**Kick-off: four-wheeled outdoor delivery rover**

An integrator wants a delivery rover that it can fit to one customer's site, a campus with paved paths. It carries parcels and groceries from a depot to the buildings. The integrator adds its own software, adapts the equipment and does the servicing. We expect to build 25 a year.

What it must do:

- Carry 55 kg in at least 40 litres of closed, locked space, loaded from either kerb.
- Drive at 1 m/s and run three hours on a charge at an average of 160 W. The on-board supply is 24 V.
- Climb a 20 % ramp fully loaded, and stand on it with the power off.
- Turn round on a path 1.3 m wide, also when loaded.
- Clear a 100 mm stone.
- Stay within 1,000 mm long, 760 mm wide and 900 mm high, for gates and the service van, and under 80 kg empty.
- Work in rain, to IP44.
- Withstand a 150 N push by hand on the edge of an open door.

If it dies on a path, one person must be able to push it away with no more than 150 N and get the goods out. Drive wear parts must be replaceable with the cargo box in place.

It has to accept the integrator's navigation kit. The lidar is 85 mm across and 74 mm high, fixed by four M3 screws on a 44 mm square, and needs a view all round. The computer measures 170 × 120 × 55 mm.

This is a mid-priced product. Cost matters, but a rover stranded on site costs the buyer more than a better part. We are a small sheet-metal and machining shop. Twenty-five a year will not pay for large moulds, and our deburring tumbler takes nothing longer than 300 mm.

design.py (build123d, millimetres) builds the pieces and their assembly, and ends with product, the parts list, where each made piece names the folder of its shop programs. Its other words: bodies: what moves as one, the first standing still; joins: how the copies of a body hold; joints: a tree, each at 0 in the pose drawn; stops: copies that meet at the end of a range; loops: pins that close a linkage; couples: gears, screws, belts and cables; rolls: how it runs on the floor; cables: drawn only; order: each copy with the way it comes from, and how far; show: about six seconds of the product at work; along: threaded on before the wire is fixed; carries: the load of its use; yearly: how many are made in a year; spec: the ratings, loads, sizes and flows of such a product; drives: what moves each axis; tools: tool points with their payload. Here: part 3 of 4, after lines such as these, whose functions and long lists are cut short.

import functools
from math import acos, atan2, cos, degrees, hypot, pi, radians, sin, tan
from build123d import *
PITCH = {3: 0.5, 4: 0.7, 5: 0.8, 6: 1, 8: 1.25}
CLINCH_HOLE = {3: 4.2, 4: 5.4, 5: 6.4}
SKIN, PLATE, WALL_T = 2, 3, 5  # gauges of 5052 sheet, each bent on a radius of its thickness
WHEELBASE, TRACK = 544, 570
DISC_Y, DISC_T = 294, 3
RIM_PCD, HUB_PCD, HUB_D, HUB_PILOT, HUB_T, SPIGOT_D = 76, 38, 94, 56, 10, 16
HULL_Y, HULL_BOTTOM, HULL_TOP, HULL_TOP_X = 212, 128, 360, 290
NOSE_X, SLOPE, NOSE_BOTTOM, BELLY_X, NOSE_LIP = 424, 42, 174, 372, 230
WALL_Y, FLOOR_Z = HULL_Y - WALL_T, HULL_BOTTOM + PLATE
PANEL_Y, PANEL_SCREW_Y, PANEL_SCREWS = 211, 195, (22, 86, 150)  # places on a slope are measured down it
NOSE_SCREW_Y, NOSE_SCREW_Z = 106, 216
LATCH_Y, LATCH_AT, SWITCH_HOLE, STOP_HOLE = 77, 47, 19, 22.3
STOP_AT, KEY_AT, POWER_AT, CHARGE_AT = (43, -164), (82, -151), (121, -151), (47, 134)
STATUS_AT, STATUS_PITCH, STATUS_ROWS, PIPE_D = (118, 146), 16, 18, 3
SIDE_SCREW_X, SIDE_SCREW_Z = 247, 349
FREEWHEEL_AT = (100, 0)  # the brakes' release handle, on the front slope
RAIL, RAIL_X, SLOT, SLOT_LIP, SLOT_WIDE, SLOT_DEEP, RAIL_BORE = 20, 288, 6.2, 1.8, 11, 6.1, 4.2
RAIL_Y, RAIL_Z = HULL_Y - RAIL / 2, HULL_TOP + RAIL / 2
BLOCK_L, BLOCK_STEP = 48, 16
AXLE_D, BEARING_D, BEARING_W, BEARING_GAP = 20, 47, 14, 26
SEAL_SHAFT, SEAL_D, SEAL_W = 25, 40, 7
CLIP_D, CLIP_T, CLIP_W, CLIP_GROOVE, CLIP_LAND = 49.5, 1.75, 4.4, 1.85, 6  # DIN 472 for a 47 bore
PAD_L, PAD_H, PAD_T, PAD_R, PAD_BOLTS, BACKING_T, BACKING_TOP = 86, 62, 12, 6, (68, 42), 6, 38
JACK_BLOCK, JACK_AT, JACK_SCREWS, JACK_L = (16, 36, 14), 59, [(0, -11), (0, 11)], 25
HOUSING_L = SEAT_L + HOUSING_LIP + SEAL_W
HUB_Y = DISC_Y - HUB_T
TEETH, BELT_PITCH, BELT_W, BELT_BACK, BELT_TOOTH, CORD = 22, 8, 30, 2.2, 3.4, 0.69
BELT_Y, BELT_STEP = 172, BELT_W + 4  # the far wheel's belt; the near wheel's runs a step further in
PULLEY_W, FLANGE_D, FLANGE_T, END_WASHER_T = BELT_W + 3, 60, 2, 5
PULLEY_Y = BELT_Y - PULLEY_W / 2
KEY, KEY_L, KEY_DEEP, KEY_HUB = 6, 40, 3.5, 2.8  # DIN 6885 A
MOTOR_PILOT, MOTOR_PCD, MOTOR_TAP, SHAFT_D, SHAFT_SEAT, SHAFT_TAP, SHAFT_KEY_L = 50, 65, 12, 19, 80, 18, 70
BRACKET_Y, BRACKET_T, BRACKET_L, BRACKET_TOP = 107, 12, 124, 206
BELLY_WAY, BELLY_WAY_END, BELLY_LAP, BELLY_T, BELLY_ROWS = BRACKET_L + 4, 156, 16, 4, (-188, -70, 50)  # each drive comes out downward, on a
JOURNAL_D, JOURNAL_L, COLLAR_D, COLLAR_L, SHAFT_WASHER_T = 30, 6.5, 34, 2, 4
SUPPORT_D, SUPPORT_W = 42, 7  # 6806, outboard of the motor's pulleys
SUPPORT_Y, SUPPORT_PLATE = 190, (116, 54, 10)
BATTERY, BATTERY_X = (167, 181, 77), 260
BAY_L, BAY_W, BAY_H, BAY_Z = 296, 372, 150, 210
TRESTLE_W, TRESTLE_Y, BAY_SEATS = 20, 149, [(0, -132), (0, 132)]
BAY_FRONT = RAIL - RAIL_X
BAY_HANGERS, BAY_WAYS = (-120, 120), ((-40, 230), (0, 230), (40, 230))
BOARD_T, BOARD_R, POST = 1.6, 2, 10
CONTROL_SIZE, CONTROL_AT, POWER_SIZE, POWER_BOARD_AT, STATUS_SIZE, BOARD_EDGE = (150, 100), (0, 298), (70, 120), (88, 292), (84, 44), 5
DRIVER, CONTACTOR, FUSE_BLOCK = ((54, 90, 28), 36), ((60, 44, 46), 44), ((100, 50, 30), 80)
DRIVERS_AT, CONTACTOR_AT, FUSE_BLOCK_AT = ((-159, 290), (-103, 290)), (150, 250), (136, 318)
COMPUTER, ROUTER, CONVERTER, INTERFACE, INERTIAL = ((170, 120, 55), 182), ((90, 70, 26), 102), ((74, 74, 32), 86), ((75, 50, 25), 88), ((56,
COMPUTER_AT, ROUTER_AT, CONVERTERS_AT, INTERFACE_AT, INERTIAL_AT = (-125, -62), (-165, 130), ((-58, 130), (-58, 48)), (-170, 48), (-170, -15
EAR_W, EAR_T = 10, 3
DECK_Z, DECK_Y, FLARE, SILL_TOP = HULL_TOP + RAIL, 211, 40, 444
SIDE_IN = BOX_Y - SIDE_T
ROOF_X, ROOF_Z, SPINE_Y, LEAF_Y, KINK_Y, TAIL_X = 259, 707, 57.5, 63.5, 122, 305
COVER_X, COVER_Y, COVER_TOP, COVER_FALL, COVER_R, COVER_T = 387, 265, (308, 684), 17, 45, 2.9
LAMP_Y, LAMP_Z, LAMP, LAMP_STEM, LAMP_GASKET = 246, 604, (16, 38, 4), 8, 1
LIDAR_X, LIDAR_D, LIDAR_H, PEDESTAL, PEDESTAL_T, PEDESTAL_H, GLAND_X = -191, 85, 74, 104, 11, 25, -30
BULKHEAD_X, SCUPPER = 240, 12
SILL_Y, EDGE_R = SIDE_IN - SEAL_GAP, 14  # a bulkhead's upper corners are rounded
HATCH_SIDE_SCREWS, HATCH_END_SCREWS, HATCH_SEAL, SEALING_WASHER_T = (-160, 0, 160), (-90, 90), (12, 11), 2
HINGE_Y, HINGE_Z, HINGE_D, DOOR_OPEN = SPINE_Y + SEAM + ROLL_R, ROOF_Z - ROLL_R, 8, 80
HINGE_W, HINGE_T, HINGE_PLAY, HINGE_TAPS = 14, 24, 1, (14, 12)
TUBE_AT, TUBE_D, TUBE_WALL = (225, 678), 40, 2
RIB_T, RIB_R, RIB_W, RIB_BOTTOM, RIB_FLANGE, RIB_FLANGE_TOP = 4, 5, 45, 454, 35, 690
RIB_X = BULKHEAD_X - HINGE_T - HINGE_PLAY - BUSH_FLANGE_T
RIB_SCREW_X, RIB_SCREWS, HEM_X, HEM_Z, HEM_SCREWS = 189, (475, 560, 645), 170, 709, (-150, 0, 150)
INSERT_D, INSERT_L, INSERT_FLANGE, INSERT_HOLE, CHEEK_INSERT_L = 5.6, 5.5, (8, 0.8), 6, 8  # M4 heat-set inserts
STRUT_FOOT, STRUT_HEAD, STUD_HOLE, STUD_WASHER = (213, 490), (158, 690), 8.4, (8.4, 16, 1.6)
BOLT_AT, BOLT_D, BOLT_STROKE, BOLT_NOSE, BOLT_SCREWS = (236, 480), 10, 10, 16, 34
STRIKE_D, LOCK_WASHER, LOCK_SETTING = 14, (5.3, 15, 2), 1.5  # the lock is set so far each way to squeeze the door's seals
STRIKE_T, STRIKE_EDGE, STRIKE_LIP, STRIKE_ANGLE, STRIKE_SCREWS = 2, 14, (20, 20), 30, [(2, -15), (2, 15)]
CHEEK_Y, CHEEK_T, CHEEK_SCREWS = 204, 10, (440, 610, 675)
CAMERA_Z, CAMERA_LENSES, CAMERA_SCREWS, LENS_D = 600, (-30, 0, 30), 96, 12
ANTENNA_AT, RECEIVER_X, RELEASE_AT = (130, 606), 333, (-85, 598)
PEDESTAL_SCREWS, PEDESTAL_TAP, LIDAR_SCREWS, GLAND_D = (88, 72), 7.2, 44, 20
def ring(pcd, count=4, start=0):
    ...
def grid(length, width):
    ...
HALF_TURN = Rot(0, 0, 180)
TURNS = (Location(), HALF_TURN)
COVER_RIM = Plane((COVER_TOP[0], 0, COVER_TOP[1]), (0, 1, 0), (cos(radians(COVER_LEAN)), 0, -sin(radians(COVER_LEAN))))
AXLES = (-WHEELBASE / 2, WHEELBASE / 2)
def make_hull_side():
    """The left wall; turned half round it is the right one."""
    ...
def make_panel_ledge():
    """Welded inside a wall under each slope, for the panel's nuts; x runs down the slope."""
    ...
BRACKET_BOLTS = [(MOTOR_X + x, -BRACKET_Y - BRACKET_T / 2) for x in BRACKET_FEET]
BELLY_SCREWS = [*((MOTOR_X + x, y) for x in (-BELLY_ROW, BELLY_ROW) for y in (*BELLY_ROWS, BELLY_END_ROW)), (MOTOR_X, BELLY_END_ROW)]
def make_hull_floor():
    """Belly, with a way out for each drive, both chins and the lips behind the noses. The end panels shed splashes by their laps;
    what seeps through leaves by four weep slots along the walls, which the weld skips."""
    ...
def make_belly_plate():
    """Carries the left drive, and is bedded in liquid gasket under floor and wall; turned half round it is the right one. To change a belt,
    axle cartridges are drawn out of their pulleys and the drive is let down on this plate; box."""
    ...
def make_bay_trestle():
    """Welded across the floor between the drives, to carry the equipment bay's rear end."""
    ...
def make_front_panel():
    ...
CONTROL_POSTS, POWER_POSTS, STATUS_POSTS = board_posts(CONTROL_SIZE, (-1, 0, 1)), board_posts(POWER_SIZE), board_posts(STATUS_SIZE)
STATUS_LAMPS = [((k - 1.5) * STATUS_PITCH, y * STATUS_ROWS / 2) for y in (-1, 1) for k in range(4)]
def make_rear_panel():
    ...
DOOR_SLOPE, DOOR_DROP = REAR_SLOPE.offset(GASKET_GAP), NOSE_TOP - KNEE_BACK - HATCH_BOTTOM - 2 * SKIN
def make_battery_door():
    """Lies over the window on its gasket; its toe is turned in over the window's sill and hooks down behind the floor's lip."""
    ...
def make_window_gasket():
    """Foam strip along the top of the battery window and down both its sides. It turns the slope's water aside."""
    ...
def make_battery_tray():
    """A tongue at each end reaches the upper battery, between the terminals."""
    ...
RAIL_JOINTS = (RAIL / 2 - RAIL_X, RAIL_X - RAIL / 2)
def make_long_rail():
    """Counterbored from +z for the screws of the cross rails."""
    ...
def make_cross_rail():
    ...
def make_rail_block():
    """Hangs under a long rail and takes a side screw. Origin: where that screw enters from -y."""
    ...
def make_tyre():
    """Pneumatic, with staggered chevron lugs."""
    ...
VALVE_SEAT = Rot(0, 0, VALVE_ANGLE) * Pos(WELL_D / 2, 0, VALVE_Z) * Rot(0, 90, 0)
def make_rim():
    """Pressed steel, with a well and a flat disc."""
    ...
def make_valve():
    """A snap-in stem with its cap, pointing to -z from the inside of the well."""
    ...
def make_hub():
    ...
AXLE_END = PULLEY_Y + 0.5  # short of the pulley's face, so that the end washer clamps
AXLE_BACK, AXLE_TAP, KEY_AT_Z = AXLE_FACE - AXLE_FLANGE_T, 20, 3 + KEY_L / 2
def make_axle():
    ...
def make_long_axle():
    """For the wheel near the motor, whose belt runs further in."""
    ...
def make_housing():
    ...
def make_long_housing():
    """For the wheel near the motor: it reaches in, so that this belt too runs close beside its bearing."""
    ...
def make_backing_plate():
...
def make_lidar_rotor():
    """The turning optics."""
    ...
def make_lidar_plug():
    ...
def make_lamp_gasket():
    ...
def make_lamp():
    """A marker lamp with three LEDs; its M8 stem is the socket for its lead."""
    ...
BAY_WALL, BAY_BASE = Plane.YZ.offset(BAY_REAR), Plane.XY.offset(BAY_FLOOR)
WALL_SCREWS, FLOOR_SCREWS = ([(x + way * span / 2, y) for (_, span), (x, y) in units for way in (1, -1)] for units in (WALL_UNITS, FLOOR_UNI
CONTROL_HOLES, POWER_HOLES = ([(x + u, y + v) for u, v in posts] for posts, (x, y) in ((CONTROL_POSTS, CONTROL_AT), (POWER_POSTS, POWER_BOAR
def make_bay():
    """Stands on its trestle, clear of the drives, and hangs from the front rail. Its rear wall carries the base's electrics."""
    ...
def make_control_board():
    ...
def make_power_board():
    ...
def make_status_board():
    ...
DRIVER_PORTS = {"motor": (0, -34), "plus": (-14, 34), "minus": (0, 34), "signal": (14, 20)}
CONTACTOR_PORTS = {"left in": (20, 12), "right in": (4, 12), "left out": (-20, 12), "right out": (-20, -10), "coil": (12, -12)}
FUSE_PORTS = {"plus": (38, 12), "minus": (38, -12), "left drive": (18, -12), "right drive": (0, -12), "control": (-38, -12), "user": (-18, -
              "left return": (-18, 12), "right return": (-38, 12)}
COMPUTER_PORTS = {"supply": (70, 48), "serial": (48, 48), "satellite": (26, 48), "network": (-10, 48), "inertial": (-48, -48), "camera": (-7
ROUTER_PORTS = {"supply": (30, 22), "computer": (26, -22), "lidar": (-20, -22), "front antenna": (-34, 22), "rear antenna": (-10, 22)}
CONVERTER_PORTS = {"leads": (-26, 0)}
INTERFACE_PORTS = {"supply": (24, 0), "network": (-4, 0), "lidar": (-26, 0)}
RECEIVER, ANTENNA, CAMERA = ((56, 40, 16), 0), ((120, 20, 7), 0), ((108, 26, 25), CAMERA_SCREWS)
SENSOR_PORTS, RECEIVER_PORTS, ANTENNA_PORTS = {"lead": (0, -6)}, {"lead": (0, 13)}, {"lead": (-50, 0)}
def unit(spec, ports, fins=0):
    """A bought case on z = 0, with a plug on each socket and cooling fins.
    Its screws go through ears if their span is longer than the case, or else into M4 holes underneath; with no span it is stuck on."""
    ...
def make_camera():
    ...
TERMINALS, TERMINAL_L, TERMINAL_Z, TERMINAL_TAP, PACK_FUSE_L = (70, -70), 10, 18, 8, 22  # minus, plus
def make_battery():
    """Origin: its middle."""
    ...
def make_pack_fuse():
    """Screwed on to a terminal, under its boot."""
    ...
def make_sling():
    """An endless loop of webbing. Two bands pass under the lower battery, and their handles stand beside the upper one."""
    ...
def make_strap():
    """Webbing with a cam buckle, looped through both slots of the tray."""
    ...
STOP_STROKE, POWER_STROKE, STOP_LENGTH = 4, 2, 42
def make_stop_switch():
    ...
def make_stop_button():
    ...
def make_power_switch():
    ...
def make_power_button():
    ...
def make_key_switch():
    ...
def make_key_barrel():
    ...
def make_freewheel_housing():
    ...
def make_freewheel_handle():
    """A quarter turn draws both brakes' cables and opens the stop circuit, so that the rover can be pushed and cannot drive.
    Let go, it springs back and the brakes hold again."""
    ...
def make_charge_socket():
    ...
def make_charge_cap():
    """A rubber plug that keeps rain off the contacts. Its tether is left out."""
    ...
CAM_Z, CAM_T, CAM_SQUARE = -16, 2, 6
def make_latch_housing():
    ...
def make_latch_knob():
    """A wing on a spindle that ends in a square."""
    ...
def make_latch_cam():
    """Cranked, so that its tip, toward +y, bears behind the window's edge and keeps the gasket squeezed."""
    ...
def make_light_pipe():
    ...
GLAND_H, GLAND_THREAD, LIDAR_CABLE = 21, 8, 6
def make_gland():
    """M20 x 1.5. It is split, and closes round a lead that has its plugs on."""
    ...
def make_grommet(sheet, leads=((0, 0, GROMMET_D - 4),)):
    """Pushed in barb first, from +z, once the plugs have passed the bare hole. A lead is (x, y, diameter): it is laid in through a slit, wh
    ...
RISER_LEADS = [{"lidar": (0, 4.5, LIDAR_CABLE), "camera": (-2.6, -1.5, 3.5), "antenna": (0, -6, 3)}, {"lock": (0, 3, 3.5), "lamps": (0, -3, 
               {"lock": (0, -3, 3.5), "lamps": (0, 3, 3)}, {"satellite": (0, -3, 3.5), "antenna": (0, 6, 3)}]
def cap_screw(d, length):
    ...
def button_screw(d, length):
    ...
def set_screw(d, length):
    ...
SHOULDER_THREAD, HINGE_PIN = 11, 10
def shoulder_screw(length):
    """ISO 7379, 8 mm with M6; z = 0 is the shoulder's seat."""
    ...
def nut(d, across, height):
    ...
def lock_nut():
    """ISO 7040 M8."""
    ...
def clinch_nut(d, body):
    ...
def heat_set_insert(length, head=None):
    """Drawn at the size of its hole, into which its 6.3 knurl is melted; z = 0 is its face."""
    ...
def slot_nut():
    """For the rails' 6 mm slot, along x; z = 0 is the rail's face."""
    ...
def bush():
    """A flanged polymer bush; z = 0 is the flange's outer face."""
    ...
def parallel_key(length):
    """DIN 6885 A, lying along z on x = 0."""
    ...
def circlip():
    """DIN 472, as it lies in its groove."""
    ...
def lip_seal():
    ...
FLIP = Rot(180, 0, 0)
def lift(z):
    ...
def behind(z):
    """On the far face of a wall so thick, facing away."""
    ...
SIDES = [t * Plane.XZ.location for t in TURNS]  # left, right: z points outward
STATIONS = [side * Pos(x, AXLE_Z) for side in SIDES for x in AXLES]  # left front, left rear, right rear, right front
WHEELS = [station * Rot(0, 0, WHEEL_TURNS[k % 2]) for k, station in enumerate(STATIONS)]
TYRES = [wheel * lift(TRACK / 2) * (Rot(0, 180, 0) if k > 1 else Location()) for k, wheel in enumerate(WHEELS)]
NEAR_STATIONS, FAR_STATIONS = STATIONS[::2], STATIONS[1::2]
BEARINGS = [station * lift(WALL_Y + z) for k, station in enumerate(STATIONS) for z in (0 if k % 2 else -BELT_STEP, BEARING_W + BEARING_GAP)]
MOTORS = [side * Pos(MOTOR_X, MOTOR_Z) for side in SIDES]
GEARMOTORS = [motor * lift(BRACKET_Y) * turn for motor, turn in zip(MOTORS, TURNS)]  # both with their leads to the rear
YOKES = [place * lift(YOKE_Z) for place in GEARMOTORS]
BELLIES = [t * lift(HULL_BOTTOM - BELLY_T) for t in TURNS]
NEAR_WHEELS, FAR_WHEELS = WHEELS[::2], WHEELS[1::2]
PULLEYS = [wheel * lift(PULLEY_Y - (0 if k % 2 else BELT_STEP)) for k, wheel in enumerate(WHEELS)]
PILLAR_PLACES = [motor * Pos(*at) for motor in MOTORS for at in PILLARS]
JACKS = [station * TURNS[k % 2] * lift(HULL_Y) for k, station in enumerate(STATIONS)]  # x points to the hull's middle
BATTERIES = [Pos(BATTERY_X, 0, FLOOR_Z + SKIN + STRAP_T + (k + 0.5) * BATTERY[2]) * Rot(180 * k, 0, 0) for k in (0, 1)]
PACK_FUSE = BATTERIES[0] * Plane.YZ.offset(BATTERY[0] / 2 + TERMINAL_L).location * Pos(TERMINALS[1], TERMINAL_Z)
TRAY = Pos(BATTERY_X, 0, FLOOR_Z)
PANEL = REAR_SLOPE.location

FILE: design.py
PANEL_FIXINGS = [t * place for t in TURNS for place in (*(PANEL * Pos(down, y) for y in (-PANEL_SCREW_Y, PANEL_SCREW_Y) for down in PANEL_SCREWS),
                                                        *(Plane.YZ.offset(NOSE_X).location * Pos(y, NOSE_SCREW_Z) for y in (-NOSE_SCREW_Y, NOSE_SCREW_Y)))]
STOP, KEY_SWITCH, POWER, CHARGE, STATUS = (PANEL * Pos(*at) for at in (STOP_AT, KEY_AT, POWER_AT, CHARGE_AT, STATUS_AT))
FREEWHEEL = HALF_TURN * PANEL * Pos(*FREEWHEEL_AT)
LATCHES = [DOOR_SLOPE.location * Pos(LATCH_AT, -LATCH_Y, SKIN) * HALF_TURN, DOOR_SLOPE.location * Pos(LATCH_AT, LATCH_Y, SKIN)]

LONG_RAILS = [t * Pos(0, -RAIL_Y, RAIL_Z) * Rot(90, 0, 0) for t in TURNS]
BLOCKS = [t * Pos(x, -WALL_Y, SIDE_SCREW_Z) for t in TURNS for x in (-SIDE_SCREW_X, SIDE_SCREW_X)]
BLOCK_BOLTS = [block * Pos(x, WALL_Y - RAIL_Y, HULL_TOP - SIDE_SCREW_Z) * FLIP for block in BLOCKS for x in (-BLOCK_STEP, BLOCK_STEP)]
HANGERS = [Plane.YZ.offset(BAY_FRONT).location * Pos(y, RAIL_Z) for y in BAY_HANGERS]

WALL, BASE = BAY_WALL.location, BAY_BASE.location
DRIVERS, CONVERTERS = [WALL * Pos(*at) for at in DRIVERS_AT], [BASE * Pos(*at) for at in CONVERTERS_AT]
CONTACTOR_PLACE, FUSE_PLACE = WALL * Pos(*CONTACTOR_AT), WALL * Pos(*FUSE_BLOCK_AT)
COMPUTER_PLACE, ROUTER_PLACE, INTERFACE_PLACE, INERTIAL_PLACE = (BASE * Pos(*at) for at in (COMPUTER_AT, ROUTER_AT, INTERFACE_AT, INERTIAL_AT))
CONTROL_BOARD = WALL * Pos(*CONTROL_AT, POST - SKIN)
POWER_BOARD = WALL * Pos(*POWER_BOARD_AT, -POST) * Rot(0, 180, 0)
STATUS_BOARD = STATUS * lift(-POST - BOARD_T)
POSTS = [*(WALL * Pos(*at, -SKIN) for at in CONTROL_HOLES), *(WALL * Pos(*at) * FLIP for at in POWER_HOLES), *(STATUS * Pos(*at) * FLIP for at in STATUS_POSTS)]

INWARD = Plane((BULKHEAD_X, 0, 0), (0, -1, 0), (-1, 0, 0)).location  # the rear bulkhead's cargo side: x runs to the left
HINGES = [t * end * INWARD * Pos(way * HINGE_Y, HINGE_Z) for t in TURNS for end, way in zip(TURNS, (1, -1))]
HANDED = list(zip(HINGES, (1, -1, 1, -1)))
RELEASE = HALF_TURN * COVER_FACE.location * Pos(*RELEASE_AT)
STRUTS = [t * Plane((STRUT_X, -STRUT_FOOT[0], STRUT_FOOT[1]), (1, 0, 0), (0, STRUT_FOOT[0] - STRUT_HEAD[0], STRUT_HEAD[1] - STRUT_FOOT[1])).location for t in TURNS]
STRUT_FEET = [t * INWARD * Pos(*STRUT_FOOT) for t in TURNS]
STRUT_HEADS = [t * Plane.YZ.offset(RIB_X).location * Pos(-STRUT_HEAD[0], STRUT_HEAD[1]) for t in TURNS]
STUD_BACKS = [*(place * behind(PLATE) for place in STRUT_FEET), *(place * behind(RIB_T) for place in STRUT_HEADS)]
LOCKS = [t * INWARD * Pos(*BOLT_AT, -PLATE) for t in TURNS]
STRIKES = [t * STRIKE.location for t in TURNS]
LOCK_FIXINGS = [place * Pos(0, way * BOLT_SCREWS / 2, PLATE) for place in LOCKS for way in (1, -1)]
DOOR_FIXINGS = [[side * Pos(x, z, SIDE_IN) * FLIP for side in SIDES for x, z in SIDE_INSERTS if (z == HEM_Z) == hem] for hem in (False, True)]
CHEEK_FIXINGS = [t * INWARD * Pos(way * (CHEEK_Y - CHEEK_T / 2), z) for t in TURNS for way in (1, -1) for z in CHEEK_SCREWS]
LAMP_PLACES = [t * COVER_FACE.location * Pos(*at) for t in TURNS for at in LAMPS]
RECEIVER_PLACE = Plane((RECEIVER_X, 0, cover_ceiling(RECEIVER_X)), (0, 1, 0), (-sin(radians(COVER_FALL)), 0, -cos(radians(COVER_FALL)))).location  # its patch looks at the sky
ANTENNAS = [t * COVER_FACE.location * Pos(*ANTENNA_AT) * behind(COVER_T) for t in TURNS]
CAMERA_PLACE = HALF_TURN * COVER_FACE.location * Pos(0, CAMERA_Z) * behind(COVER_T)
LIDAR = Pos(LIDAR_X, 0, ROOF_Z + PEDESTAL_H)
LIDAR_PLUG = LIDAR * Pos(LIDAR_D / 2 + 3, 0, LIDAR_PLUG_Z) * Rot(0, 90, 0)

if __name__ == "__main__":
    hull_side, ledge, long_rail, cross_rail, rail_block = make_hull_side(), make_panel_ledge(), make_long_rail(), make_cross_rail(), make_rail_block()
    housing, backing, axle, long_axle, hub = make_housing(), make_backing_plate(), make_axle(), make_long_axle(), make_hub()
    inner_spacer, outer_spacer, clip, jack_block, jack = make_inner_spacer(), make_outer_spacer(), circlip(), make_jack_block(), set_screw(6, JACK_L)
    long_housing, long_inner_spacer, long_outer_spacer = make_long_housing(), make_long_inner_spacer(), make_long_outer_spacer()
    belly_plate, brake_lever, strike_plate, deck_washer, hatch_washer = make_belly_plate(), make_brake_lever(), make_strike_plate(), disc(5.3, 10, SEALING_WASHER_T), disc(4.3, 9, SEALING_WASHER_T)
    tyre, rim, valve, seal, wheel_pulley, end_washer = make_tyre(), make_rim(), make_valve(), lip_seal(), make_wheel_pulley(), make_end_washer()
    bracket, gearmotor, motor_shaft, motor_pulley, shaft_washer = make_bracket(), make_gearmotor(), make_gearmotor_shaft(), make_motor_pulley(), make_shaft_washer()

    pillar, support_plate, short_belt, belt = make_pillar(), make_support_plate(), make_belt(AXLES[0]), make_belt(AXLES[1])
    rings = [disc(AXLE_D, 28.6, BEARING_W), disc(28.6, BEARING_D, BEARING_W), disc(JOURNAL_D, 36, SUPPORT_W), disc(36.1, SUPPORT_D, SUPPORT_W)]
    axle_key, motor_key, battery, driver, converter = parallel_key(KEY_L), parallel_key(SHAFT_KEY_L), make_battery(), unit(DRIVER, DRIVER_PORTS, 7), unit(CONVERTER, CONVERTER_PORTS, 8)
    latch_housing, latch_knob, latch_cam, light_pipe, panel_nut = make_latch_housing(), make_latch_knob(), make_latch_cam(), make_light_pipe(), nut(SWITCH_HOLE, 22, 4)
    plinth, bulkhead, roof, door_panel, lock_rib, plain_rib = make_plinth(), make_bulkhead(), make_door_roof(), make_door_panel(), make_lock_rib(), make_plain_rib()
    cheek, lock_hinge, plain_hinge, hinge_bush, drip_tray = make_cheek(), make_lock_hinge(), make_plain_hinge(), bush(), make_drip_tray()
    edge_seal, sill_seal, seam_seal, antenna = make_edge_seal(), make_sill_seal(), make_seam_seal(), unit(ANTENNA, ANTENNA_PORTS)
    corner_plug, drain_mesh = make_corner_plug(), make_drain_mesh()
    strut_rod, strut_tube, ball_stud, lock_case, lock_bolt, lamp = make_strut_rod(), make_strut_tube(), make_ball_stud(), make_lock_case(), make_lock_bolt(), make_lamp()
    hinge_pin, strut_washer, strut_nut, lamp_nut = shoulder_screw(HINGE_PIN), disc(*STUD_WASHER), lock_nut(), nut(8, 13, 6.8)
    door_tube, lock_washer, lamp_gasket, door_insert, cheek_insert = make_door_tube(), disc(*LOCK_WASHER), make_lamp_gasket(), heat_set_insert(INSERT_L, INSERT_FLANGE), heat_set_insert(CHEEK_INSERT_L)
    clinch, unit_nut, t_nut, post, washer, bay_grommet = clinch_nut(5, 8.7), clinch_nut(4, 7.9), slot_nut(), disc(3, CLINCH_HOLE[3], POST), disc(5.3, 10, 1), make_grommet(SKIN)
    risers = [Pos(*at, DECK_Z) * make_grommet(PLATE, leads.values()) for at, leads in zip(RISERS, RISER_LEADS)]

    assembly = Compound(children=[
        Location() * make_hull_floor(),  # Hull floor-1
        *[t * hull_side for t in TURNS],  # Hull side
        *[t * PANEL * Pos(0, y, -SKIN - PLATE) * ledge for t in TURNS for y in (-PANEL_SCREW_Y, PANEL_SCREW_Y)],  # Panel ledge
        TRAY * make_battery_tray(),  # Battery tray-1
        Location() * make_bay_trestle(),  # Bay trestle-1
        *[Pos(*at, BAY_Z) * behind(PLATE) * clinch for at in BAY_SEATS],  # Trestle nut
        *[place * belly_plate for place in BELLIES],  # Belly plate
        *[place * Pos(*at, BELLY_T + PLATE) * clinch for place in BELLIES for at in BELLY_SCREWS],  # Belly nut
        *[place * Pos(*at) * FLIP * button_screw(5, 10) for place in BELLIES for at in BELLY_SCREWS],  # Belly screw
        *[place * behind(SKIN + PLATE) * clinch for place in PANEL_FIXINGS],  # Clinch nut
        *[place * button_screw(5, 10) for place in PANEL_FIXINGS],  # Panel screw
        HALF_TURN * make_front_panel(),  # Front panel-1
        Location() * make_rear_panel(),  # Rear panel-1
        Location() * make_window_gasket(),  # Window gasket-1
        Location() * make_battery_door(),  # Battery door-1
        *[place * latch_housing for place in LATCHES],  # Latch housing
        *[place * latch_knob for place in LATCHES],  # Latch knob
        *[place * latch_cam for place in LATCHES],  # Latch cam
        *[place * behind(CAM_T - CAM_Z) * button_screw(4, 8) for place in LATCHES],  # Cam screw
        STOP * make_stop_switch(),  # Stop switch-1
        STOP * make_stop_button(),  # Stop button-1
        STOP * behind(SKIN) * nut(22, 26, 5),  # Stop nut-1
        KEY_SWITCH * make_key_switch(),  # Key switch-1
        KEY_SWITCH * make_key_barrel(),  # Key barrel-1
        POWER * make_power_switch(),  # Power switch-1
        POWER * make_power_button(),  # Power button-1
        CHARGE * make_charge_socket(),  # Charge socket-1
        CHARGE * make_charge_cap(),  # Charge cap-1
        RELEASE * make_key_switch(),  # Release lock-1
        RELEASE * make_key_barrel(),  # Release barrel-1
        FREEWHEEL * make_freewheel_housing(),  # Freewheel housing-1
        FREEWHEEL * make_freewheel_handle(),  # Freewheel handle-1
        *[place * panel_nut for place in (*(at * behind(SKIN) for at in (*LATCHES, KEY_SWITCH, POWER, CHARGE)), RELEASE * behind(COVER_T), FREEWHEEL * behind(SKIN))],  # Panel nut
        *[STATUS * Pos(*at) * light_pipe for at in STATUS_LAMPS],  # Light pipe
        STATUS_BOARD * make_status_board(),  # Status board-1

        *[place * long_rail for place in LONG_RAILS],  # Long rail
        *[Pos(x, 0, RAIL_Z) * Rot(0, 0, 90) * cross_rail for x in RAIL_JOINTS],  # Cross rail
        *[place * Pos(x, 0, RAIL / 2 - SLOT_DEEP) * cap_screw(5, 25) for place in LONG_RAILS for x in RAIL_JOINTS],  # Rail screw
        *[place * rail_block for place in BLOCKS],  # Rail block
        *[place * lift(RAIL) * cap_screw(5, 25) for place in BLOCK_BOLTS],  # Block screw
        *[place * t_nut for place in (*BLOCK_BOLTS, *(Pos(*at, DECK_Z) for at in DECK_HOLES), *HANGERS)],  # Slot nut
        *[place * Rot(90, 0, 0) * lift(WALL_T) * button_screw(6, 16) for place in BLOCKS],  # Side screw

        *[station * lift(HULL_Y) * long_housing for station in NEAR_STATIONS],  # Long housing
        *[station * lift(HULL_Y) * housing for station in FAR_STATIONS],  # Bearing housing
        *[station * lift(WALL_Y - BACKING_T) * backing for station in STATIONS],  # Backing plate
        *[station * Pos(*at, HULL_Y + PAD_T) * cap_screw(6, 25) for station in STATIONS for at in grid(*PAD_BOLTS)],  # Housing screw
        *[place * Pos(JACK_AT, 0) * jack_block for place in JACKS],  # Jack block
        *[place * Pos(JACK_AT + x, y) * behind(WALL_T) * button_screw(5, 16) for place in JACKS for x, y in JACK_SCREWS],  # Jack block screw
        *[place * Pos(PAD_L / 2 + JACK_L, 0, JACK_BLOCK[2] / 2) * Rot(0, 90, 0) * jack for place in JACKS],  # Jack screw
        *[place * rings[0] for place in BEARINGS],  # Axle bearing inner
        *[place * rings[1] for place in BEARINGS],  # Axle bearing outer
        *[place * lift(BEARING_W) * long_inner_spacer for place in BEARINGS[::4]],  # Long inner spacer
        *[place * lift(BEARING_W) * long_outer_spacer for place in BEARINGS[::4]],  # Long outer spacer
        *[place * lift(BEARING_W) * inner_spacer for place in BEARINGS[2::4]],  # Inner spacer
        *[place * lift(BEARING_W) * outer_spacer for place in BEARINGS[2::4]],  # Outer spacer
        *[place * lift(-CLIP_T) * clip for place in BEARINGS[::2]],  # Circlip
        *[station * lift(WALL_Y + HOUSING_L - SEAL_W) * seal for station in STATIONS],  # Lip seal
        *[wheel * lift(AXLE_END) * long_axle for wheel in NEAR_WHEELS],  # Long axle
        *[wheel * lift(AXLE_END) * axle for wheel in FAR_WHEELS],  # Axle
        *[place * Pos(AXLE_D / 2 - KEY_DEEP, 0, AXLE_END - PULLEY_Y + KEY_AT_Z) * axle_key for place in PULLEYS],  # Axle key
        *[place * wheel_pulley for place in PULLEYS],  # Wheel pulley
        *[place * lift(-END_WASHER_T) * end_washer for place in PULLEYS],  # End washer
        *[place * behind(END_WASHER_T) * cap_screw(8, 20) for place in PULLEYS],  # End screw
        *[wheel * lift(HUB_Y) * hub for wheel in WHEELS],  # Hub
        *[wheel * Pos(*at, DISC_Y + DISC_T) * cap_screw(5, 20) for wheel in WHEELS for at in ring(HUB_PCD, start=45)],  # Hub screw
        *[wheel * lift(TRACK / 2) * rim for wheel in WHEELS],  # Rim
        *[place * tyre for place in TYRES],  # Tyre
        *[wheel * lift(TRACK / 2) * VALVE_SEAT * valve for wheel in WHEELS],  # Valve
        *[wheel * Pos(*at, DISC_Y + DISC_T) * button_screw(6, 12) for wheel in WHEELS for at in ring(RIM_PCD)],  # Rim screw

        *[motor * lift(BRACKET_Y) * bracket for motor in MOTORS],  # Motor bracket
        *[place * Pos(*at) * FLIP * button_screw(6, 16) for place in BELLIES for at in BRACKET_BOLTS],  # Bracket screw
        *[place * gearmotor for place in GEARMOTORS],  # Gearmotor
        *[motor * lift(BRACKET_Y) * motor_shaft for motor in MOTORS],  # Gearmotor shaft
        *[place * brake_lever for place in YOKES],  # Brake lever
        *[motor * Pos(*at, BRACKET_Y + BRACKET_T - MOTOR_SCREW_SEAT) * cap_screw(6, 16) for motor in MOTORS for at in ring(MOTOR_PCD, start=45)],  # Motor screw
        *[motor * Pos(SHAFT_D / 2 - KEY_DEEP, 0, BRACKET_Y + SHAFT_KEY_Z) * motor_key for motor in MOTORS],  # Motor key
        *[motor * lift(MOTOR_PULLEY_Y) * way * motor_pulley for motor in MOTORS for way in (FLIP, Location())],  # Motor pulley
        *[place * lift(BRACKET_Y + BRACKET_T) * pillar for place in PILLAR_PLACES],  # Pillar
        *[place * end * button_screw(6, 20) for place in PILLAR_PLACES for end in (lift(BRACKET_Y) * FLIP, lift(SUPPORT_Y + SUPPORT_PLATE[2]))],  # Pillar screw
        *[motor * lift(SUPPORT_Y) * support_plate for motor in MOTORS],  # Support plate
        *[motor * lift(SUPPORT_BEARING_Y) * rings[2] for motor in MOTORS],  # Support bearing inner
        *[motor * lift(SUPPORT_BEARING_Y) * rings[3] for motor in MOTORS],  # Support bearing outer
        *[motor * lift(SUPPORT_BEARING_Y + SUPPORT_W) * shaft_washer for motor in MOTORS],  # Shaft washer
        *[motor * lift(SUPPORT_BEARING_Y + SUPPORT_W + SHAFT_WASHER_T) * button_screw(6, 25) for motor in MOTORS],  # Shaft screw
        *[side * lift(BELT_Y - BELT_STEP - BELT_W / 2) * short_belt for side in SIDES],  # Short belt
        *[side * lift(BELT_Y - BELT_W / 2) * belt for side in SIDES],  # Belt

        TRAY * make_sling(),  # Battery sling-1
        *[place * battery for place in BATTERIES],  # Battery
        PACK_FUSE * make_pack_fuse(),  # Pack fuse-1
        TRAY * make_strap(),  # Battery strap-1
        Location() * make_bay(),  # Equipment bay-1
        *[BASE * Pos(*at) * button_screw(5, 10) for at in BAY_SEATS],  # Bay screw
        *[place * lift(SKIN) * washer for place in HANGERS],  # Hanger washer
        *[place * lift(SKIN + 1) * button_screw(5, 8) for place in HANGERS],  # Hanger screw
        *[WALL * Pos(*at, -SKIN) * bay_grommet for at in BAY_WAYS],  # Bay grommet
        *[place * post for place in POSTS],  # Standoff
        *[place * lift(POST + BOARD_T) * button_screw(3, 6) for place in POSTS],  # Board screw
        CONTROL_BOARD * make_control_board(),  # Control board-1
        POWER_BOARD * make_power_board(),  # Power board-1
        *[place * driver for place in DRIVERS],  # Motor driver
        CONTACTOR_PLACE * unit(CONTACTOR, CONTACTOR_PORTS),  # Contactor-1
        FUSE_PLACE * unit(FUSE_BLOCK, FUSE_PORTS),  # Fuse block-1
        COMPUTER_PLACE * unit(COMPUTER, COMPUTER_PORTS, 16),  # Computer-1
        ROUTER_PLACE * unit(ROUTER, ROUTER_PORTS),  # Router-1
        CONVERTERS[0] * converter,  # Converter 5 V-1
        CONVERTERS[1] * converter,  # Converter 12 V-1
        INTERFACE_PLACE * unit(INTERFACE, INTERFACE_PORTS),  # Lidar interface-1
        INERTIAL_PLACE * unit(INERTIAL, SENSOR_PORTS),  # Inertial unit-1
        *[BASE * Pos(*at) * behind(SKIN) * unit_nut for at in FLOOR_SCREWS],  # Unit nut
        *[place * button_screw(4, 8) for place in (*(WALL * Pos(*at) * behind(SKIN) for at in WALL_SCREWS), *(BASE * Pos(*at, EAR_T) for at in FLOOR_SCREWS))],  # Unit screw

        Location() * make_deck(),  # Deck-1
        *[flare.location * Pos(*at) * drain_mesh for flare in FLARES for at in DRAINS],  # Drain mesh
        *[t * plinth for t in TURNS],  # Plinth
        *[t * bulkhead for t in TURNS],  # Bulkhead
        Location() * make_spine(),  # Spine-1
        *[t * DRIP_SLOPE.location * drip_tray for t in TURNS],  # Drip tray
        lift(DECK_TOP) * make_coaming(),  # Coaming-1
        lift(DECK_TOP) * make_hatch_gasket(),  # Hatch gasket-1
        lift(COAMING_TOP) * make_deck_hatch(),  # Deck hatch-1
        *[Pos(*at, HATCH_FACE) * hatch_washer for at in HATCH_SCREWS],  # Hatch washer
        *[Pos(*at, HATCH_FACE + SEALING_WASHER_T) * button_screw(4, 12) for at in HATCH_SCREWS],  # Hatch screw
        lift(HATCH_FACE) * make_liner(),  # Cargo liner-1
        *[Pos(*at, DECK_TOP) * deck_washer for at in DECK_HOLES],  # Deck washer
        *[Pos(*at, DECK_TOP + SEALING_WASHER_T) * button_screw(5, 10) for at in DECK_HOLES],  # Deck screw
        risers[0],  # Front left grommet-1
        risers[1],  # Front right grommet-1
        risers[2],  # Rear left grommet-1
        risers[3],  # Rear right grommet-1
        BULKHEAD.location * Pos(*SPINE_WAY) * make_grommet(PLATE, []),  # Blind grommet-1
        HALF_TURN * BULKHEAD.location * Pos(*SPINE_WAY) * make_grommet(PLATE, [(0, 0, LIDAR_CABLE)]),  # Lidar grommet-1
        *[t * Pos(way * (BULKHEAD_X + PLATE / 2), 0, 0) * edge_seal for t in TURNS for way in (1, -1)],  # Edge seal
        *[t * Pos(0, SILL_Y, SILL_TOP - 7) * sill_seal for t in TURNS],  # Sill seal
        COVER_RIM.location * make_rear_cover(),  # Rear cover-1
        HALF_TURN * COVER_RIM.location * make_front_cover(),  # Front cover-1
        *[t * Plane.XZ.offset(way * CHEEK_Y - (way + 1) * CHEEK_T / 2).location * cheek for t in TURNS for way in (1, -1)],  # Cheek
        *[place * lift(-PLATE) * cheek_insert for place in CHEEK_FIXINGS],  # Cheek insert
        *[place * button_screw(4, 10) for place in CHEEK_FIXINGS],  # Cheek screw
        *[place * lamp_gasket for place in LAMP_PLACES],  # Lamp gasket
        *[place * lift(LAMP_GASKET) * lamp for place in LAMP_PLACES[:2]],  # Tail lamp
        *[place * lift(LAMP_GASKET) * lamp for place in LAMP_PLACES[2:]],  # Head lamp
        *[place * behind(COVER_T) * lamp_nut for place in LAMP_PLACES],  # Lamp nut
        CAMERA_PLACE * make_camera(),  # Depth camera-1
        *[CAMERA_PLACE * Pos(way * CAMERA_SCREWS / 2, 0) * behind(COVER_T) * button_screw(4, 8) for way in (1, -1)],  # Camera screw
        RECEIVER_PLACE * unit(RECEIVER, RECEIVER_PORTS),  # Satellite receiver-1
        *[place * antenna for place in ANTENNAS],  # Antenna

        Pos(LIDAR_X, 0, ROOF_Z) * make_pedestal(),  # Lidar pedestal-1
        *[Pos(LIDAR_X + x, y, ROOF_Z) * behind(SKIN) * button_screw(4, 8) for x, y in grid(*PEDESTAL_SCREWS)],  # Pedestal screw
        LIDAR * make_lidar_base(),  # Lidar base-1
        LIDAR * lift(LIDAR_BASE) * make_lidar_window(),  # Lidar window-1
        LIDAR * lift(LIDAR_BASE + LIDAR_WINDOW) * make_lidar_cap(),  # Lidar cap-1
        LIDAR * make_lidar_rotor(),  # Lidar rotor-1
        LIDAR_PLUG * make_lidar_plug(),  # Lidar plug-1
        *[LIDAR * Pos(*at) * behind(PEDESTAL_H - LIDAR_SCREW_SEAT) * cap_screw(3, 12) for at in grid(LIDAR_SCREWS, LIDAR_SCREWS)],  # Lidar screw
        Pos(GLAND_X, 0, ROOF_Z) * make_gland(),  # Roof gland-1
        Pos(GLAND_X, 0, ROOF_Z) * behind(SKIN) * nut(GLAND_D, 26, 5),  # Gland nut-1

        *[t * roof for t in TURNS],  # Door roof
        *[t * Pos(0, -SPINE_Y, HINGE_Z) * HALF_TURN * seam_seal for t in TURNS],  # Seam seal
        *[t * lock_rib for t in TURNS],  # Lock rib
        *[t * plain_rib for t in TURNS],  # Plain rib
        *[t * Pos(0, -TUBE_AT[0], TUBE_AT[1]) * door_tube for t in TURNS],  # Door tube
        *[side * lift(SIDE_IN) * door_panel for side in SIDES],  # Door panel
        *[t * Pos(way * (BULKHEAD_X + PLATE / 2), 0, 0) * corner_plug for t in TURNS for way in (1, -1)],  # Corner plug
        *[place * door_insert for place in DOOR_FIXINGS[0] + DOOR_FIXINGS[1]],  # Door insert
        *[place * lift(RIB_T) * button_screw(4, 8) for place in DOOR_FIXINGS[0]],  # Rib screw
        *[place * lift(SKIN) * button_screw(4, 6) for place in DOOR_FIXINGS[1]],  # Hem screw
        *[place * lock_hinge for place in HINGES[::2]],  # Lock hinge
        *[place * plain_hinge for place in HINGES[1::2]],  # Plain hinge
        *[place * Pos(*at) * behind(PLATE) * cap_screw(5, 12) for place, hand in HANDED for at in hinge_taps(hand)[1]],  # Hinge screw
        *[place * Pos(*hinge_taps(hand)[0][1], HINGE_T) * hinge_pin for place, hand in HANDED],  # Stop pin
        *[place * lift(HINGE_T + HINGE_PLAY) * hinge_bush for place in HINGES],  # Hinge bush
        *[place * lift(HINGE_T) * hinge_pin for place in HINGES],  # Hinge pin
        *[place * strut_rod for place in STRUTS],  # Gas spring rod
        *[place * strut_tube for place in STRUTS],  # Gas spring tube
        *[place * ball_stud for place in STRUT_FEET + STRUT_HEADS],  # Ball stud
        *[place * strut_washer for place in STUD_BACKS],  # Strut washer
        *[place * lift(STUD_WASHER[2]) * strut_nut for place in STUD_BACKS],  # Strut nut
        *[place * lock_case for place in LOCKS],  # Lock case
        *[place * lock_bolt for place in LOCKS],  # Lock bolt
        *[place * strike_plate for place in STRIKES],  # Strike plate
        *[place * Pos(*at) * behind(RIB_T) * unit_nut for place in STRIKES for at in STRIKE_SCREWS],  # Strike nut
        *[place * Pos(*at, STRIKE_T) * button_screw(4, 8) for place in STRIKES for at in STRIKE_SCREWS],  # Strike screw
        *[place * lock_washer for place in LOCK_FIXINGS],  # Lock washer
        *[place * lift(LOCK_WASHER[2]) * button_screw(5, 12) for place in LOCK_FIXINGS],  # Lock screw
    ])


# ---------------------------------------------------------------- the product


def xyz(vector):
    return [round(v, 3) for v in Vector(vector)]


def point(place, *local):
    return xyz((place * Pos(*local)).position if local else place.position)


def heading(place, *local):
    return xyz((place * Pos(*(local or (0, 0, 1)))).position - place.position)


def named(name, first, last=None):
    return [f"{name}-{k}" for k in range(first, (last or first) + 1)]


def share(name, k, count=1):
    """The copies that belong to the k-th wheel, side or door."""
    return named(name, k * count + 1, (k + 1) * count)

def made(name, material, finish):
    return {name: {"folder": name.lower().replace(" ", "_"), "material": material, "finish": finish}}


def bought(what, finish, material, grams=None, threads=(), **more):
    return {"bought": what, "finish": finish, "material": material, **({"grams": grams} if grams else {}), **({"threads": list(threads)} if threads else {}), **more}


def thread(d, start, end, places=((0, 0),), male=False, pitch=None):
    return [{"male": male, "d": d, "pitch": pitch or PITCH[d], "from": [x, y, start], "to": [x, y, end]} for x, y in places]


def boxed(what, spec, finish, grams, material="aluminium"):
    return bought(what, finish, material, grams, thread(4, 0, 9, [(-spec[1] / 2, 0), (spec[1] / 2, 0)]) if 0 < spec[1] < spec[0][0] else ())


def stainless(what):
    return {"bought": what, "finish": "stainless steel", "material": "stainless steel 304"}


SHEET, BAR, HARD_BAR, TURNING_STEEL = "aluminium 5052-H32", "aluminium 6061-T6", "aluminium 7075-T6", "free-cutting steel 11SMnPb30"
BLACK, GREY, DARK, GLOSS, PANEL_GREY = "#161618 paint", "#59626e paint", "#34373c paint", "#3d4654 paint", "#5f6d7c paint"
WHEEL_UNIT = "pneumatic wheel 330 x 114, lug tyre on a 7 inch steel rim"
GEARMOTOR = "brushed DC motor 24 V 200 W with planetary gearhead 78.7:1, spring-applied brake 0.5 N m (24 V 0.3 A) with hand release, thermistor and 256-line encoder"
SUPPORT_BEARING = "sealed ball bearing 6806-2RS, 30 x 42 x 7"
LIDAR_UNIT = "lidar 85 x 74, optics on a brushless motor, 24 V 18 W"
GAS_SPRING = "gas spring 15/6, 90 N, stroke 110, oil-damped over its last 20, with M8 ball joints"
LOCK_UNIT = "latch bolt on a geared DC motor, sealed IP67, 24 V 0.5 A, pulls 150 N, sprung shut, with door switch and release cord"
RELEASE_UNIT = "keyed release lock 19 mm with detent, which winds up a release cord"
FREEWHEEL_UNIT = "quarter-turn release handle M19, sprung back when let go, with switch 24 V 2 A and a drum that winds in two Bowden cables by 9"
BELT_GRADE = "polyurethane with carbon cords, permissible pull 3100 N"
WING_LATCH = "quarter-turn wing latch M19 with detent"
STOP_UNIT = "emergency stop switch 22 mm, latching, 24 V 3 A"
KEY_UNIT = "key switch 19 mm with detent, 24 V 2 A"
POWER_UNIT = "push switch 19 mm, latching, 24 V 3 A"
SEALING_GROMMETS = [f"{place} grommet" for place in ("Front left", "Front right", "Rear left", "Rear right", "Blind", "Lidar")]
PANEL_THREAD = thread(SWITCH_HOLE, 0, -14, male=True, pitch=1)

pieces = {
    **made("Hull floor", SHEET, BLACK), **made("Hull side", SHEET, BLACK), **made("Panel ledge", SHEET, BLACK), **made("Battery tray", SHEET, BLACK),
    **made("Front panel", SHEET, PANEL_GREY), **made("Rear panel", SHEET, PANEL_GREY), **made("Battery door", SHEET, PANEL_GREY), **made("Equipment bay", SHEET, "aluminium"),
    **made("Long rail", "aluminium 6063-T6", "aluminium"), **made("Cross rail", "aluminium 6063-T6", "aluminium"), **made("Rail block", BAR, "aluminium"),
    **made("Belly plate", SHEET, BLACK), **made("Bay trestle", SHEET, BLACK),
    **made("Bearing housing", BAR, BLACK), **made("Long housing", BAR, BLACK), **made("Backing plate", "mild steel S235", "zinc steel"), **made("Jack block", BAR, BLACK),
    **made("Axle", "steel C45", "zinc steel"), **made("Long axle", "steel C45", "zinc steel"), **made("Hub", BAR, BLACK),
    **made("Inner spacer", TURNING_STEEL, "blackened steel"), **made("Outer spacer", BAR, "aluminium"),
    **made("Long inner spacer", TURNING_STEEL, "blackened steel"), **made("Long outer spacer", BAR, "aluminium"),
    **made("Wheel pulley", HARD_BAR, "aluminium"), **made("Motor pulley", "steel C45", "zinc steel"),
    **made("End washer", "stainless steel 304", "stainless steel"), **made("Shaft washer", "stainless steel 304", "stainless steel"), **made("Motor bracket", BAR, "aluminium"),
    **made("Pillar", BAR, "aluminium"), **made("Support plate", BAR, "aluminium"),
    **made("Deck", SHEET, DARK), **made("Plinth", SHEET, DARK), **made("Bulkhead", SHEET, DARK), **made("Spine", SHEET, GREY), **made("Cargo liner", "ABS", "grey plastic"),
    **made("Coaming", SHEET, DARK), **made("Deck hatch", SHEET, DARK), **made("Drip tray", SHEET, DARK), **made("Strike plate", "stainless steel 304", "stainless steel"),
    **made("Rear cover", "ABS", GREY), **made("Front cover", "ABS", GREY), **made("Cheek", "ABS", "dark grey plastic"),
    **made("Door roof", SHEET, GLOSS), **made("Lock rib", SHEET, GLOSS), **made("Plain rib", SHEET, GLOSS), **made("Door tube", "aluminium 6063-T6", GLOSS),
    **made("Door panel", "ASA", "#eef3f4 plastic"), **made("Corner plug", "ASA", "#eef3f4 plastic"), **made("Lock hinge", BAR, "aluminium"), **made("Plain hinge", BAR, "aluminium"), **made("Lidar pedestal", BAR, BLACK),
    **made("Control board", "FR4", "green plastic"), **made("Power board", "FR4", "green plastic"), **made("Status board", "FR4", "green plastic"),

    "Tyre": bought(WHEEL_UNIT, "#1d1d1f rubber", "rubber NR", 1650), "Rim": bought(WHEEL_UNIT, "#24272c paint", "steel", 950), "Valve": bought(WHEEL_UNIT, "black rubber", "rubber EPDM", 10),
    "Gearmotor": bought(GEARMOTOR, "dark grey paint", "steel", 4100, thread(6, 0, -MOTOR_TAP, ring(MOTOR_PCD, start=45))),
    "Gearmotor shaft": bought(GEARMOTOR, "steel", "steel", 250, thread(6, SHAFT_L, SHAFT_L - SHAFT_TAP)),
    "Brake lever": bought(GEARMOTOR, "zinc steel", "steel", 35),
    "Belt": bought(f"toothed belt 880-8M-30, {BELT_GRADE}", "black rubber", "TPU", 125), "Short belt": bought(f"toothed belt 560-8M-30, {BELT_GRADE}", "black rubber", "TPU", 80),
    "Circlip": bought("circlip DIN 472, 47 x 1.75", "blackened steel", "spring steel", flexible=True),
    "Axle bearing inner": {"bought": "BEARING 6204"}, "Axle bearing outer": {"bought": "BEARING 6204"},
    "Support bearing inner": bought(SUPPORT_BEARING, "steel", "steel", 11), "Support bearing outer": bought(SUPPORT_BEARING, "steel", "steel", 14),
    "Lip seal": bought("shaft seal DIN 3760 25 x 40 x 7", "black rubber", "rubber NBR", 9),
    "Axle key": bought("parallel key DIN 6885 A 6 x 6 x 40", "steel", "steel C45"), "Motor key": bought("parallel key DIN 6885 A 6 x 6 x 70", "steel", "steel C45"),
    "Battery": bought("LiFePO4 battery 12.8 V 30 Ah for series use, 60 A peak, with protection board (cut-off at 10 V) and thermistor", "dark grey plastic", "ABS", 3300,
                      [{"male": False, "d": 5, "pitch": PITCH[5], "from": [BATTERY[0] / 2 + TERMINAL_L, y, TERMINAL_Z], "to": [BATTERY[0] / 2 + TERMINAL_L - TERMINAL_TAP, y, TERMINAL_Z]} for y in TERMINALS]),
    "Pack fuse": bought("battery terminal fuse 60 A 58 V with boot, M5", "red plastic", "PA6", 30, thread(5, 0, 1 - TERMINAL_TAP, male=True)),
    "Battery sling": bought("endless webbing sling 25 mm", "black fabric", "fabric", 35),
    "Battery strap": bought("webbing strap 25 mm with cam buckle", "black fabric", "fabric", 45),
    "Motor driver": boxed("brushed motor driver 24 V, limited to 25 A, with current output", DRIVER, "#1f3f7a paint", 170),
    "Contactor": boxed("contactor 24 V coil 0.15 A, two 40 A contacts", CONTACTOR, "black plastic", 220, "PA6-GF30"),
    "Fuse block": boxed("fuse block 32 V with negative bus, fuses 2 x 20 A slow, 15 A, 10 A and 5 A", FUSE_BLOCK, "black plastic", 190, "PA6-GF30"),
    "Computer": boxed("fanless computer 12 V 35 W", COMPUTER, "dark grey paint", 1300),
    "Router": boxed("LTE router 5 V 5 W with two SMA sockets", ROUTER, "black paint", 220),
    "Antenna": boxed("self-adhesive LTE blade antenna, sealed IP67, with coaxial lead", ANTENNA, "black plastic", 25, "ABS"),
    "Converter 5 V": boxed("DC converter 24 V to 5 V 5 A", CONVERTER, "aluminium", 260), "Converter 12 V": boxed("DC converter 24 V to 12 V 5 A", CONVERTER, "aluminium", 260),
    "Lidar interface": boxed("lidar interface box 24 V", INTERFACE, "black paint", 120),
    "Depth camera": boxed("USB depth camera 5 V 2 W, sealed IP65", CAMERA, "black paint", 110), "Inertial unit": boxed("USB inertial unit 5 V 0.5 W", INERTIAL, "#c8641e paint", 55),
    "Satellite receiver": boxed("self-adhesive USB satellite receiver with patch antenna, sealed IP67, 5 V 1 W", RECEIVER, "white plastic", 60, "ASA"),
    "Lidar base": bought(LIDAR_UNIT, "aluminium", "aluminium", 170, thread(3, 0, 8, grid(LIDAR_SCREWS, LIDAR_SCREWS))), "Lidar cap": bought(LIDAR_UNIT, "aluminium", "aluminium", 100),
    "Lidar window": bought(LIDAR_UNIT, "black plastic", "PC", 30), "Lidar rotor": bought(LIDAR_UNIT, "dark grey plastic", "aluminium", 140), "Lidar plug": bought(LIDAR_UNIT, "black plastic", "PA6", 20),
    "Tail lamp": bought("LED marker lamp, red, 24 V 0.5 W, with a sealed M8 plug", "#c0182c plastic", "PC", 12, thread(8, 0, -13, male=True)),
    "Head lamp": bought("LED marker lamp, white, 24 V 0.5 W, with a sealed M8 plug", "white plastic", "PC", 12, thread(8, 0, -13, male=True)),
    "Lamp gasket": bought("marker lamp gasket 16 x 38 x 1", "black rubber", "rubber EPDM"),
    "Gas spring rod": bought(GAS_SPRING, "chrome", "steel", 45), "Gas spring tube": bought(GAS_SPRING, "black paint", "steel", 85),
    "Ball stud": bought(GAS_SPRING, "zinc steel", "steel", 16, thread(8, 0, -STUD_L, male=True)),
    "Release lock": bought(RELEASE_UNIT, "chrome", "zinc", 35, PANEL_THREAD), "Release barrel": bought(RELEASE_UNIT, "chrome", "zinc", 8),
    "Freewheel housing": bought(FREEWHEEL_UNIT, "black plastic", "PA6-GF30", 30, PANEL_THREAD), "Freewheel handle": bought(FREEWHEEL_UNIT, "#d8b020 plastic", "PA6-GF30", 12),
    "Lock case": bought(LOCK_UNIT, "zinc steel", "steel", 150, thread(5, 0, -10, [(0, -BOLT_SCREWS / 2), (0, BOLT_SCREWS / 2)])), "Lock bolt": bought(LOCK_UNIT, "stainless steel", "stainless steel 304", 30),
    "Latch housing": bought(WING_LATCH, "black plastic", "PA6-GF30", 10, PANEL_THREAD), "Latch knob": bought(WING_LATCH, "black plastic", "PA6-GF30", 12, thread(4, CAM_Z - CAM_T + 0.2, CAM_Z + 8)),
    "Latch cam": bought("cranked cam for a quarter-turn latch, 6 mm square", "stainless steel", "stainless steel 304"),
    "Stop switch": bought(STOP_UNIT, "black plastic", "PA6", 35, thread(22, 0, -14, male=True, pitch=1)), "Stop button": bought(STOP_UNIT, "#d0182c plastic", "PA6", 12),
    "Key switch": bought(KEY_UNIT, "chrome", "zinc", 35, PANEL_THREAD), "Key barrel": bought(KEY_UNIT, "chrome", "zinc", 8),
    "Power switch": bought(POWER_UNIT, "#8c1c30 paint", "aluminium", 20, PANEL_THREAD), "Power button": bought(POWER_UNIT, "stainless steel", "stainless steel 304", 4),
    "Charge socket": bought("charging socket 19 mm, three sunk female contacts, 30 V 10 A", "#1c2438 plastic", "PA6", 18, PANEL_THREAD),
    "Charge cap": bought("push-in sealing cap for a 19 mm charging socket", "#1c2438 rubber", "rubber EPDM"),
    "Stop nut": bought("panel nut M22 x 1", "black plastic", "PA6", 3, thread(22, 0, 5, pitch=1)), "Panel nut": bought("panel nut M19 x 1", "nickel", "brass", 5, thread(SWITCH_HOLE, 0, 4, pitch=1)),
    "Light pipe": bought("press-fit light pipe 3 x 8.5 with crush ribs", "white plastic", "PC"),
    "Roof gland": bought("split cable gland M20 x 1.5 for 6 to 7 mm", "light grey plastic", "PA6", 11, thread(GLAND_D, 0, -GLAND_THREAD, male=True, pitch=1.5)),
    "Gland nut": bought("gland lock nut M20 x 1.5", "light grey plastic", "PA6", 3, thread(GLAND_D, 0, 5, pitch=1.5)),
    "Bay grommet": bought("push-in grommet 20 x 16 for 2 mm sheet", "black rubber", "rubber EPDM"),
    **{name: bought("push-in sealing grommet 20 for 3 mm sheet, " + (f"slit for leads of {' + '.join(f'{d:g}' for *_, d in leads)}" if leads else "closed"), "black rubber", "rubber EPDM") for name, leads in
       zip(SEALING_GROMMETS, [*(leads.values() for leads in RISER_LEADS), [], [(LIDAR_CABLE,)]])},
    "Edge seal": bought("self-adhesive edge trim for 3 mm sheet with a hollow EPDM sponge bulb 14 x 8, 0.04 N/mm when pressed by 2", "black rubber", "foam", 22),
    "Sill seal": bought("self-adhesive hollow D seal 12 x 8, EPDM sponge, 0.03 N/mm when pressed by 2", "black rubber", "foam", 14),
    "Seam seal": bought("self-adhesive hollow D seal 12 x 6, EPDM sponge with a slip coat, 0.03 N/mm when pressed by 2", "black rubber", "foam", 12),
    "Hatch gasket": bought("self-adhesive soft closed-cell EPDM foam strip 12 x 11, its ends bonded", "black rubber", "foam", 25),
    "Deck washer": stainless("sealing washer 5.3 x 10 x 2, stainless with a bonded EPDM face"), "Hatch washer": stainless("sealing washer 4.3 x 9 x 2, stainless with a bonded EPDM face"),
    "Window gasket": bought("self-adhesive soft EPDM foam strip 5 x 4", "black rubber", "foam", 3),
    "Drain mesh": stainless("press-in drain screen 8 x 3, woven mesh with 0.8 openings"),
    "Hinge bush": bought("flanged polymer bush 8 x 10 x 7.5", "dark grey plastic", "acetal (POM)"),
    **{name: bought(f"shoulder screw ISO 7379, 8 x {HINGE_PIN}, M6, 12.9, zinc-flake coated", "zinc steel", "steel", None, thread(6, 0, -SHOULDER_THREAD, male=True)) for name in ("Hinge pin", "Stop pin")},
    "Lock washer": stainless("heavy washer DIN 7349, 5.3 x 15 x 2"),
    "Slot nut": bought("slot nut M5 for a 6 mm slot", "zinc steel", "steel", None, thread(5, -0.3, -5.1)),
    "Door insert": bought("flanged heat-set insert M4 x 5.5 for a 5.6 hole", "brass", "brass", None, thread(4, 0, -INSERT_L)),
    "Cheek insert": bought("heat-set insert M4 x 8 for a 5.6 hole", "brass", "brass", None, thread(4, 0, -CHEEK_INSERT_L)),
    **{name: {"bought": "CLINCH M5"} for name in ("Clinch nut", "Belly nut", "Trestle nut")}, "Unit nut": {"bought": "CLINCH M4"}, "Strike nut": {"bought": "CLINCH M4"}, "Standoff": {"bought": "STANDOFF M3x10"},
    "Housing screw": {"bought": "ISO4762 M6x25"}, "End screw": {"bought": "ISO4762 M8x20"}, "Motor screw": {"bought": "ISO4762 M6x16"},
    **{name: stainless(size) for size, names in {
        "ISO4762 M5x25": ["Rail screw", "Block screw"], "ISO4762 M5x20": ["Hub screw"], "ISO4762 M5x12": ["Hinge screw"], "ISO4762 M3x12": ["Lidar screw"], "ISO4026 M6x25": ["Jack screw"],
        "ISO7380 M6x25": ["Shaft screw"], "ISO7380 M6x20": ["Pillar screw"], "ISO7380 M6x16": ["Side screw", "Bracket screw"], "ISO7380 M6x12": ["Rim screw"],
        "ISO7380 M5x16": ["Jack block screw"], "ISO7380 M5x12": ["Lock screw"], "ISO7380 M5x10": ["Panel screw", "Bay screw", "Belly screw", "Deck screw"],
        "ISO7380 M5x8": ["Hanger screw"], "ISO7380 M4x12": ["Hatch screw"], "ISO7380 M4x10": ["Cheek screw"], "ISO7380 M4x6": ["Hem screw"], "ISO7380 M3x6": ["Board screw"],
        "ISO7380 M4x8": ["Cam screw", "Unit screw", "Camera screw", "Pedestal screw", "Rib screw", "Strike screw"],
        "ISO7089 M5": ["Hanger washer"], "ISO7089 M8": ["Strut washer"], "ISO7040 M8": ["Strut nut"], "ISO4032 M8": ["Lamp nut"]}.items() for name in names},
}

HANDS = ("left", "right")
WHEEL_NAMES = ("left front wheel", "left rear wheel", "right rear wheel", "right front wheel")
ROLL_AXIS, SLOPE_UP = [0, -1, 0], heading(PANEL)
WHEEL_PARTS = {"Axle bearing inner": 2, "Axle key": 1, "Wheel pulley": 1, "End washer": 1, "End screw": 1, "Hub": 1, "Hub screw": 4, "Rim": 1, "Tyre": 1, "Valve": 1, "Rim screw": 4}


def shares(parts, k):
    return [copy for name, count in parts.items() for copy in share(name, k, count)]


def of_wheel(k, far, near):
    """The wheels near the motors have the long pieces."""
    return share(far if k % 2 else near, k // 2)


def axle_of(k):
    return of_wheel(k, "Axle", "Long axle")


def housing_of(k):
    return of_wheel(k, "Bearing housing", "Long housing")


def spacer_of(k):
    return of_wheel(k, "Inner spacer", "Long inner spacer")


def door_inserts(k):
    return share("Door insert", k, 6) + named("Door insert", 13 + 3 * k, 15 + 3 * k)


def door_leaf(k):
    return shares({"Door roof": 1, "Lock rib": 1, "Plain rib": 1, "Door tube": 1, "Door panel": 1, "Rib screw": 6, "Hem screw": 3, "Hinge bush": 2,
                   "Strike plate": 1, "Strike nut": 2, "Strike screw": 2, "Corner plug": 2}, k) + door_inserts(k)


bodies = {
    "chassis": ["Hull floor-1"],
    **{name: axle_of(k) + spacer_of(k) + shares(WHEEL_PARTS, k) for k, name in enumerate(WHEEL_NAMES)},
    "lidar rotor": ["Lidar rotor-1"], "stop button": ["Stop button-1"], "power button": ["Power button-1"], "key barrel": ["Key barrel-1"], "release barrel": ["Release barrel-1"],
    "freewheel handle": ["Freewheel handle-1"], "battery door": ["Battery door-1", *named("Latch housing", 1, 2), *named("Panel nut", 1, 2)],
}
joints = [
    *({"name": name, "type": "hinge", "on": "chassis", "moves": name, "at": point(place, 0, 0, TRACK / 2), "axis": ROLL_AXIS} for name, place in zip(WHEEL_NAMES, STATIONS)),
    {"name": "lidar", "type": "hinge", "on": "chassis", "moves": "lidar rotor", "at": point(LIDAR, 0, 0, LIDAR_BASE), "axis": [0, 0, 1]},
    {"name": "stop", "type": "slide", "on": "chassis", "moves": "stop button", "at": point(STOP), "axis": SLOPE_UP, "range": [-STOP_STROKE, 0], "holds_by": ["Stop switch-1", "Stop button-1"]},
    {"name": "power", "type": "slide", "on": "chassis", "moves": "power button", "at": point(POWER), "axis": SLOPE_UP, "range": [-POWER_STROKE, 0], "holds_by": ["Power switch-1", "Power button-1"]},
    {"name": "key", "type": "hinge", "on": "chassis", "moves": "key barrel", "at": point(KEY_SWITCH), "axis": SLOPE_UP, "range": [-90, 0], "holds_by": ["Key switch-1", "Key barrel-1"]},
    {"name": "release", "type": "hinge", "on": "chassis", "moves": "release barrel", "at": point(RELEASE), "axis": heading(RELEASE), "range": [-90, 0], "holds_by": ["Release lock-1", "Release barrel-1"]},
    {"name": "freewheel", "type": "hinge", "on": "chassis", "moves": "freewheel handle", "at": point(FREEWHEEL), "axis": heading(FREEWHEEL), "range": [0, 90],
     "holds_by": ["Freewheel housing-1", "Freewheel handle-1"]},
    # The battery door has no guide: with its latches turned it is lifted off its hook by hand
    {"name": "battery door", "type": "slide", "on": "chassis", "moves": "battery door", "at": point(PANEL, LATCH_AT, 0, 0), "axis": [0, 0, 1], "range": [0, 30], "loose": True,
     "after": {"left latch": 90, "right latch": -90}},
]
couples, loops, stops = [], [], []
drives = [{"joint": "lidar", "by": ["Lidar base-1", "Lidar rotor-1"], "rated": 0.02, "peak": 0.05, "speed": 7200}]
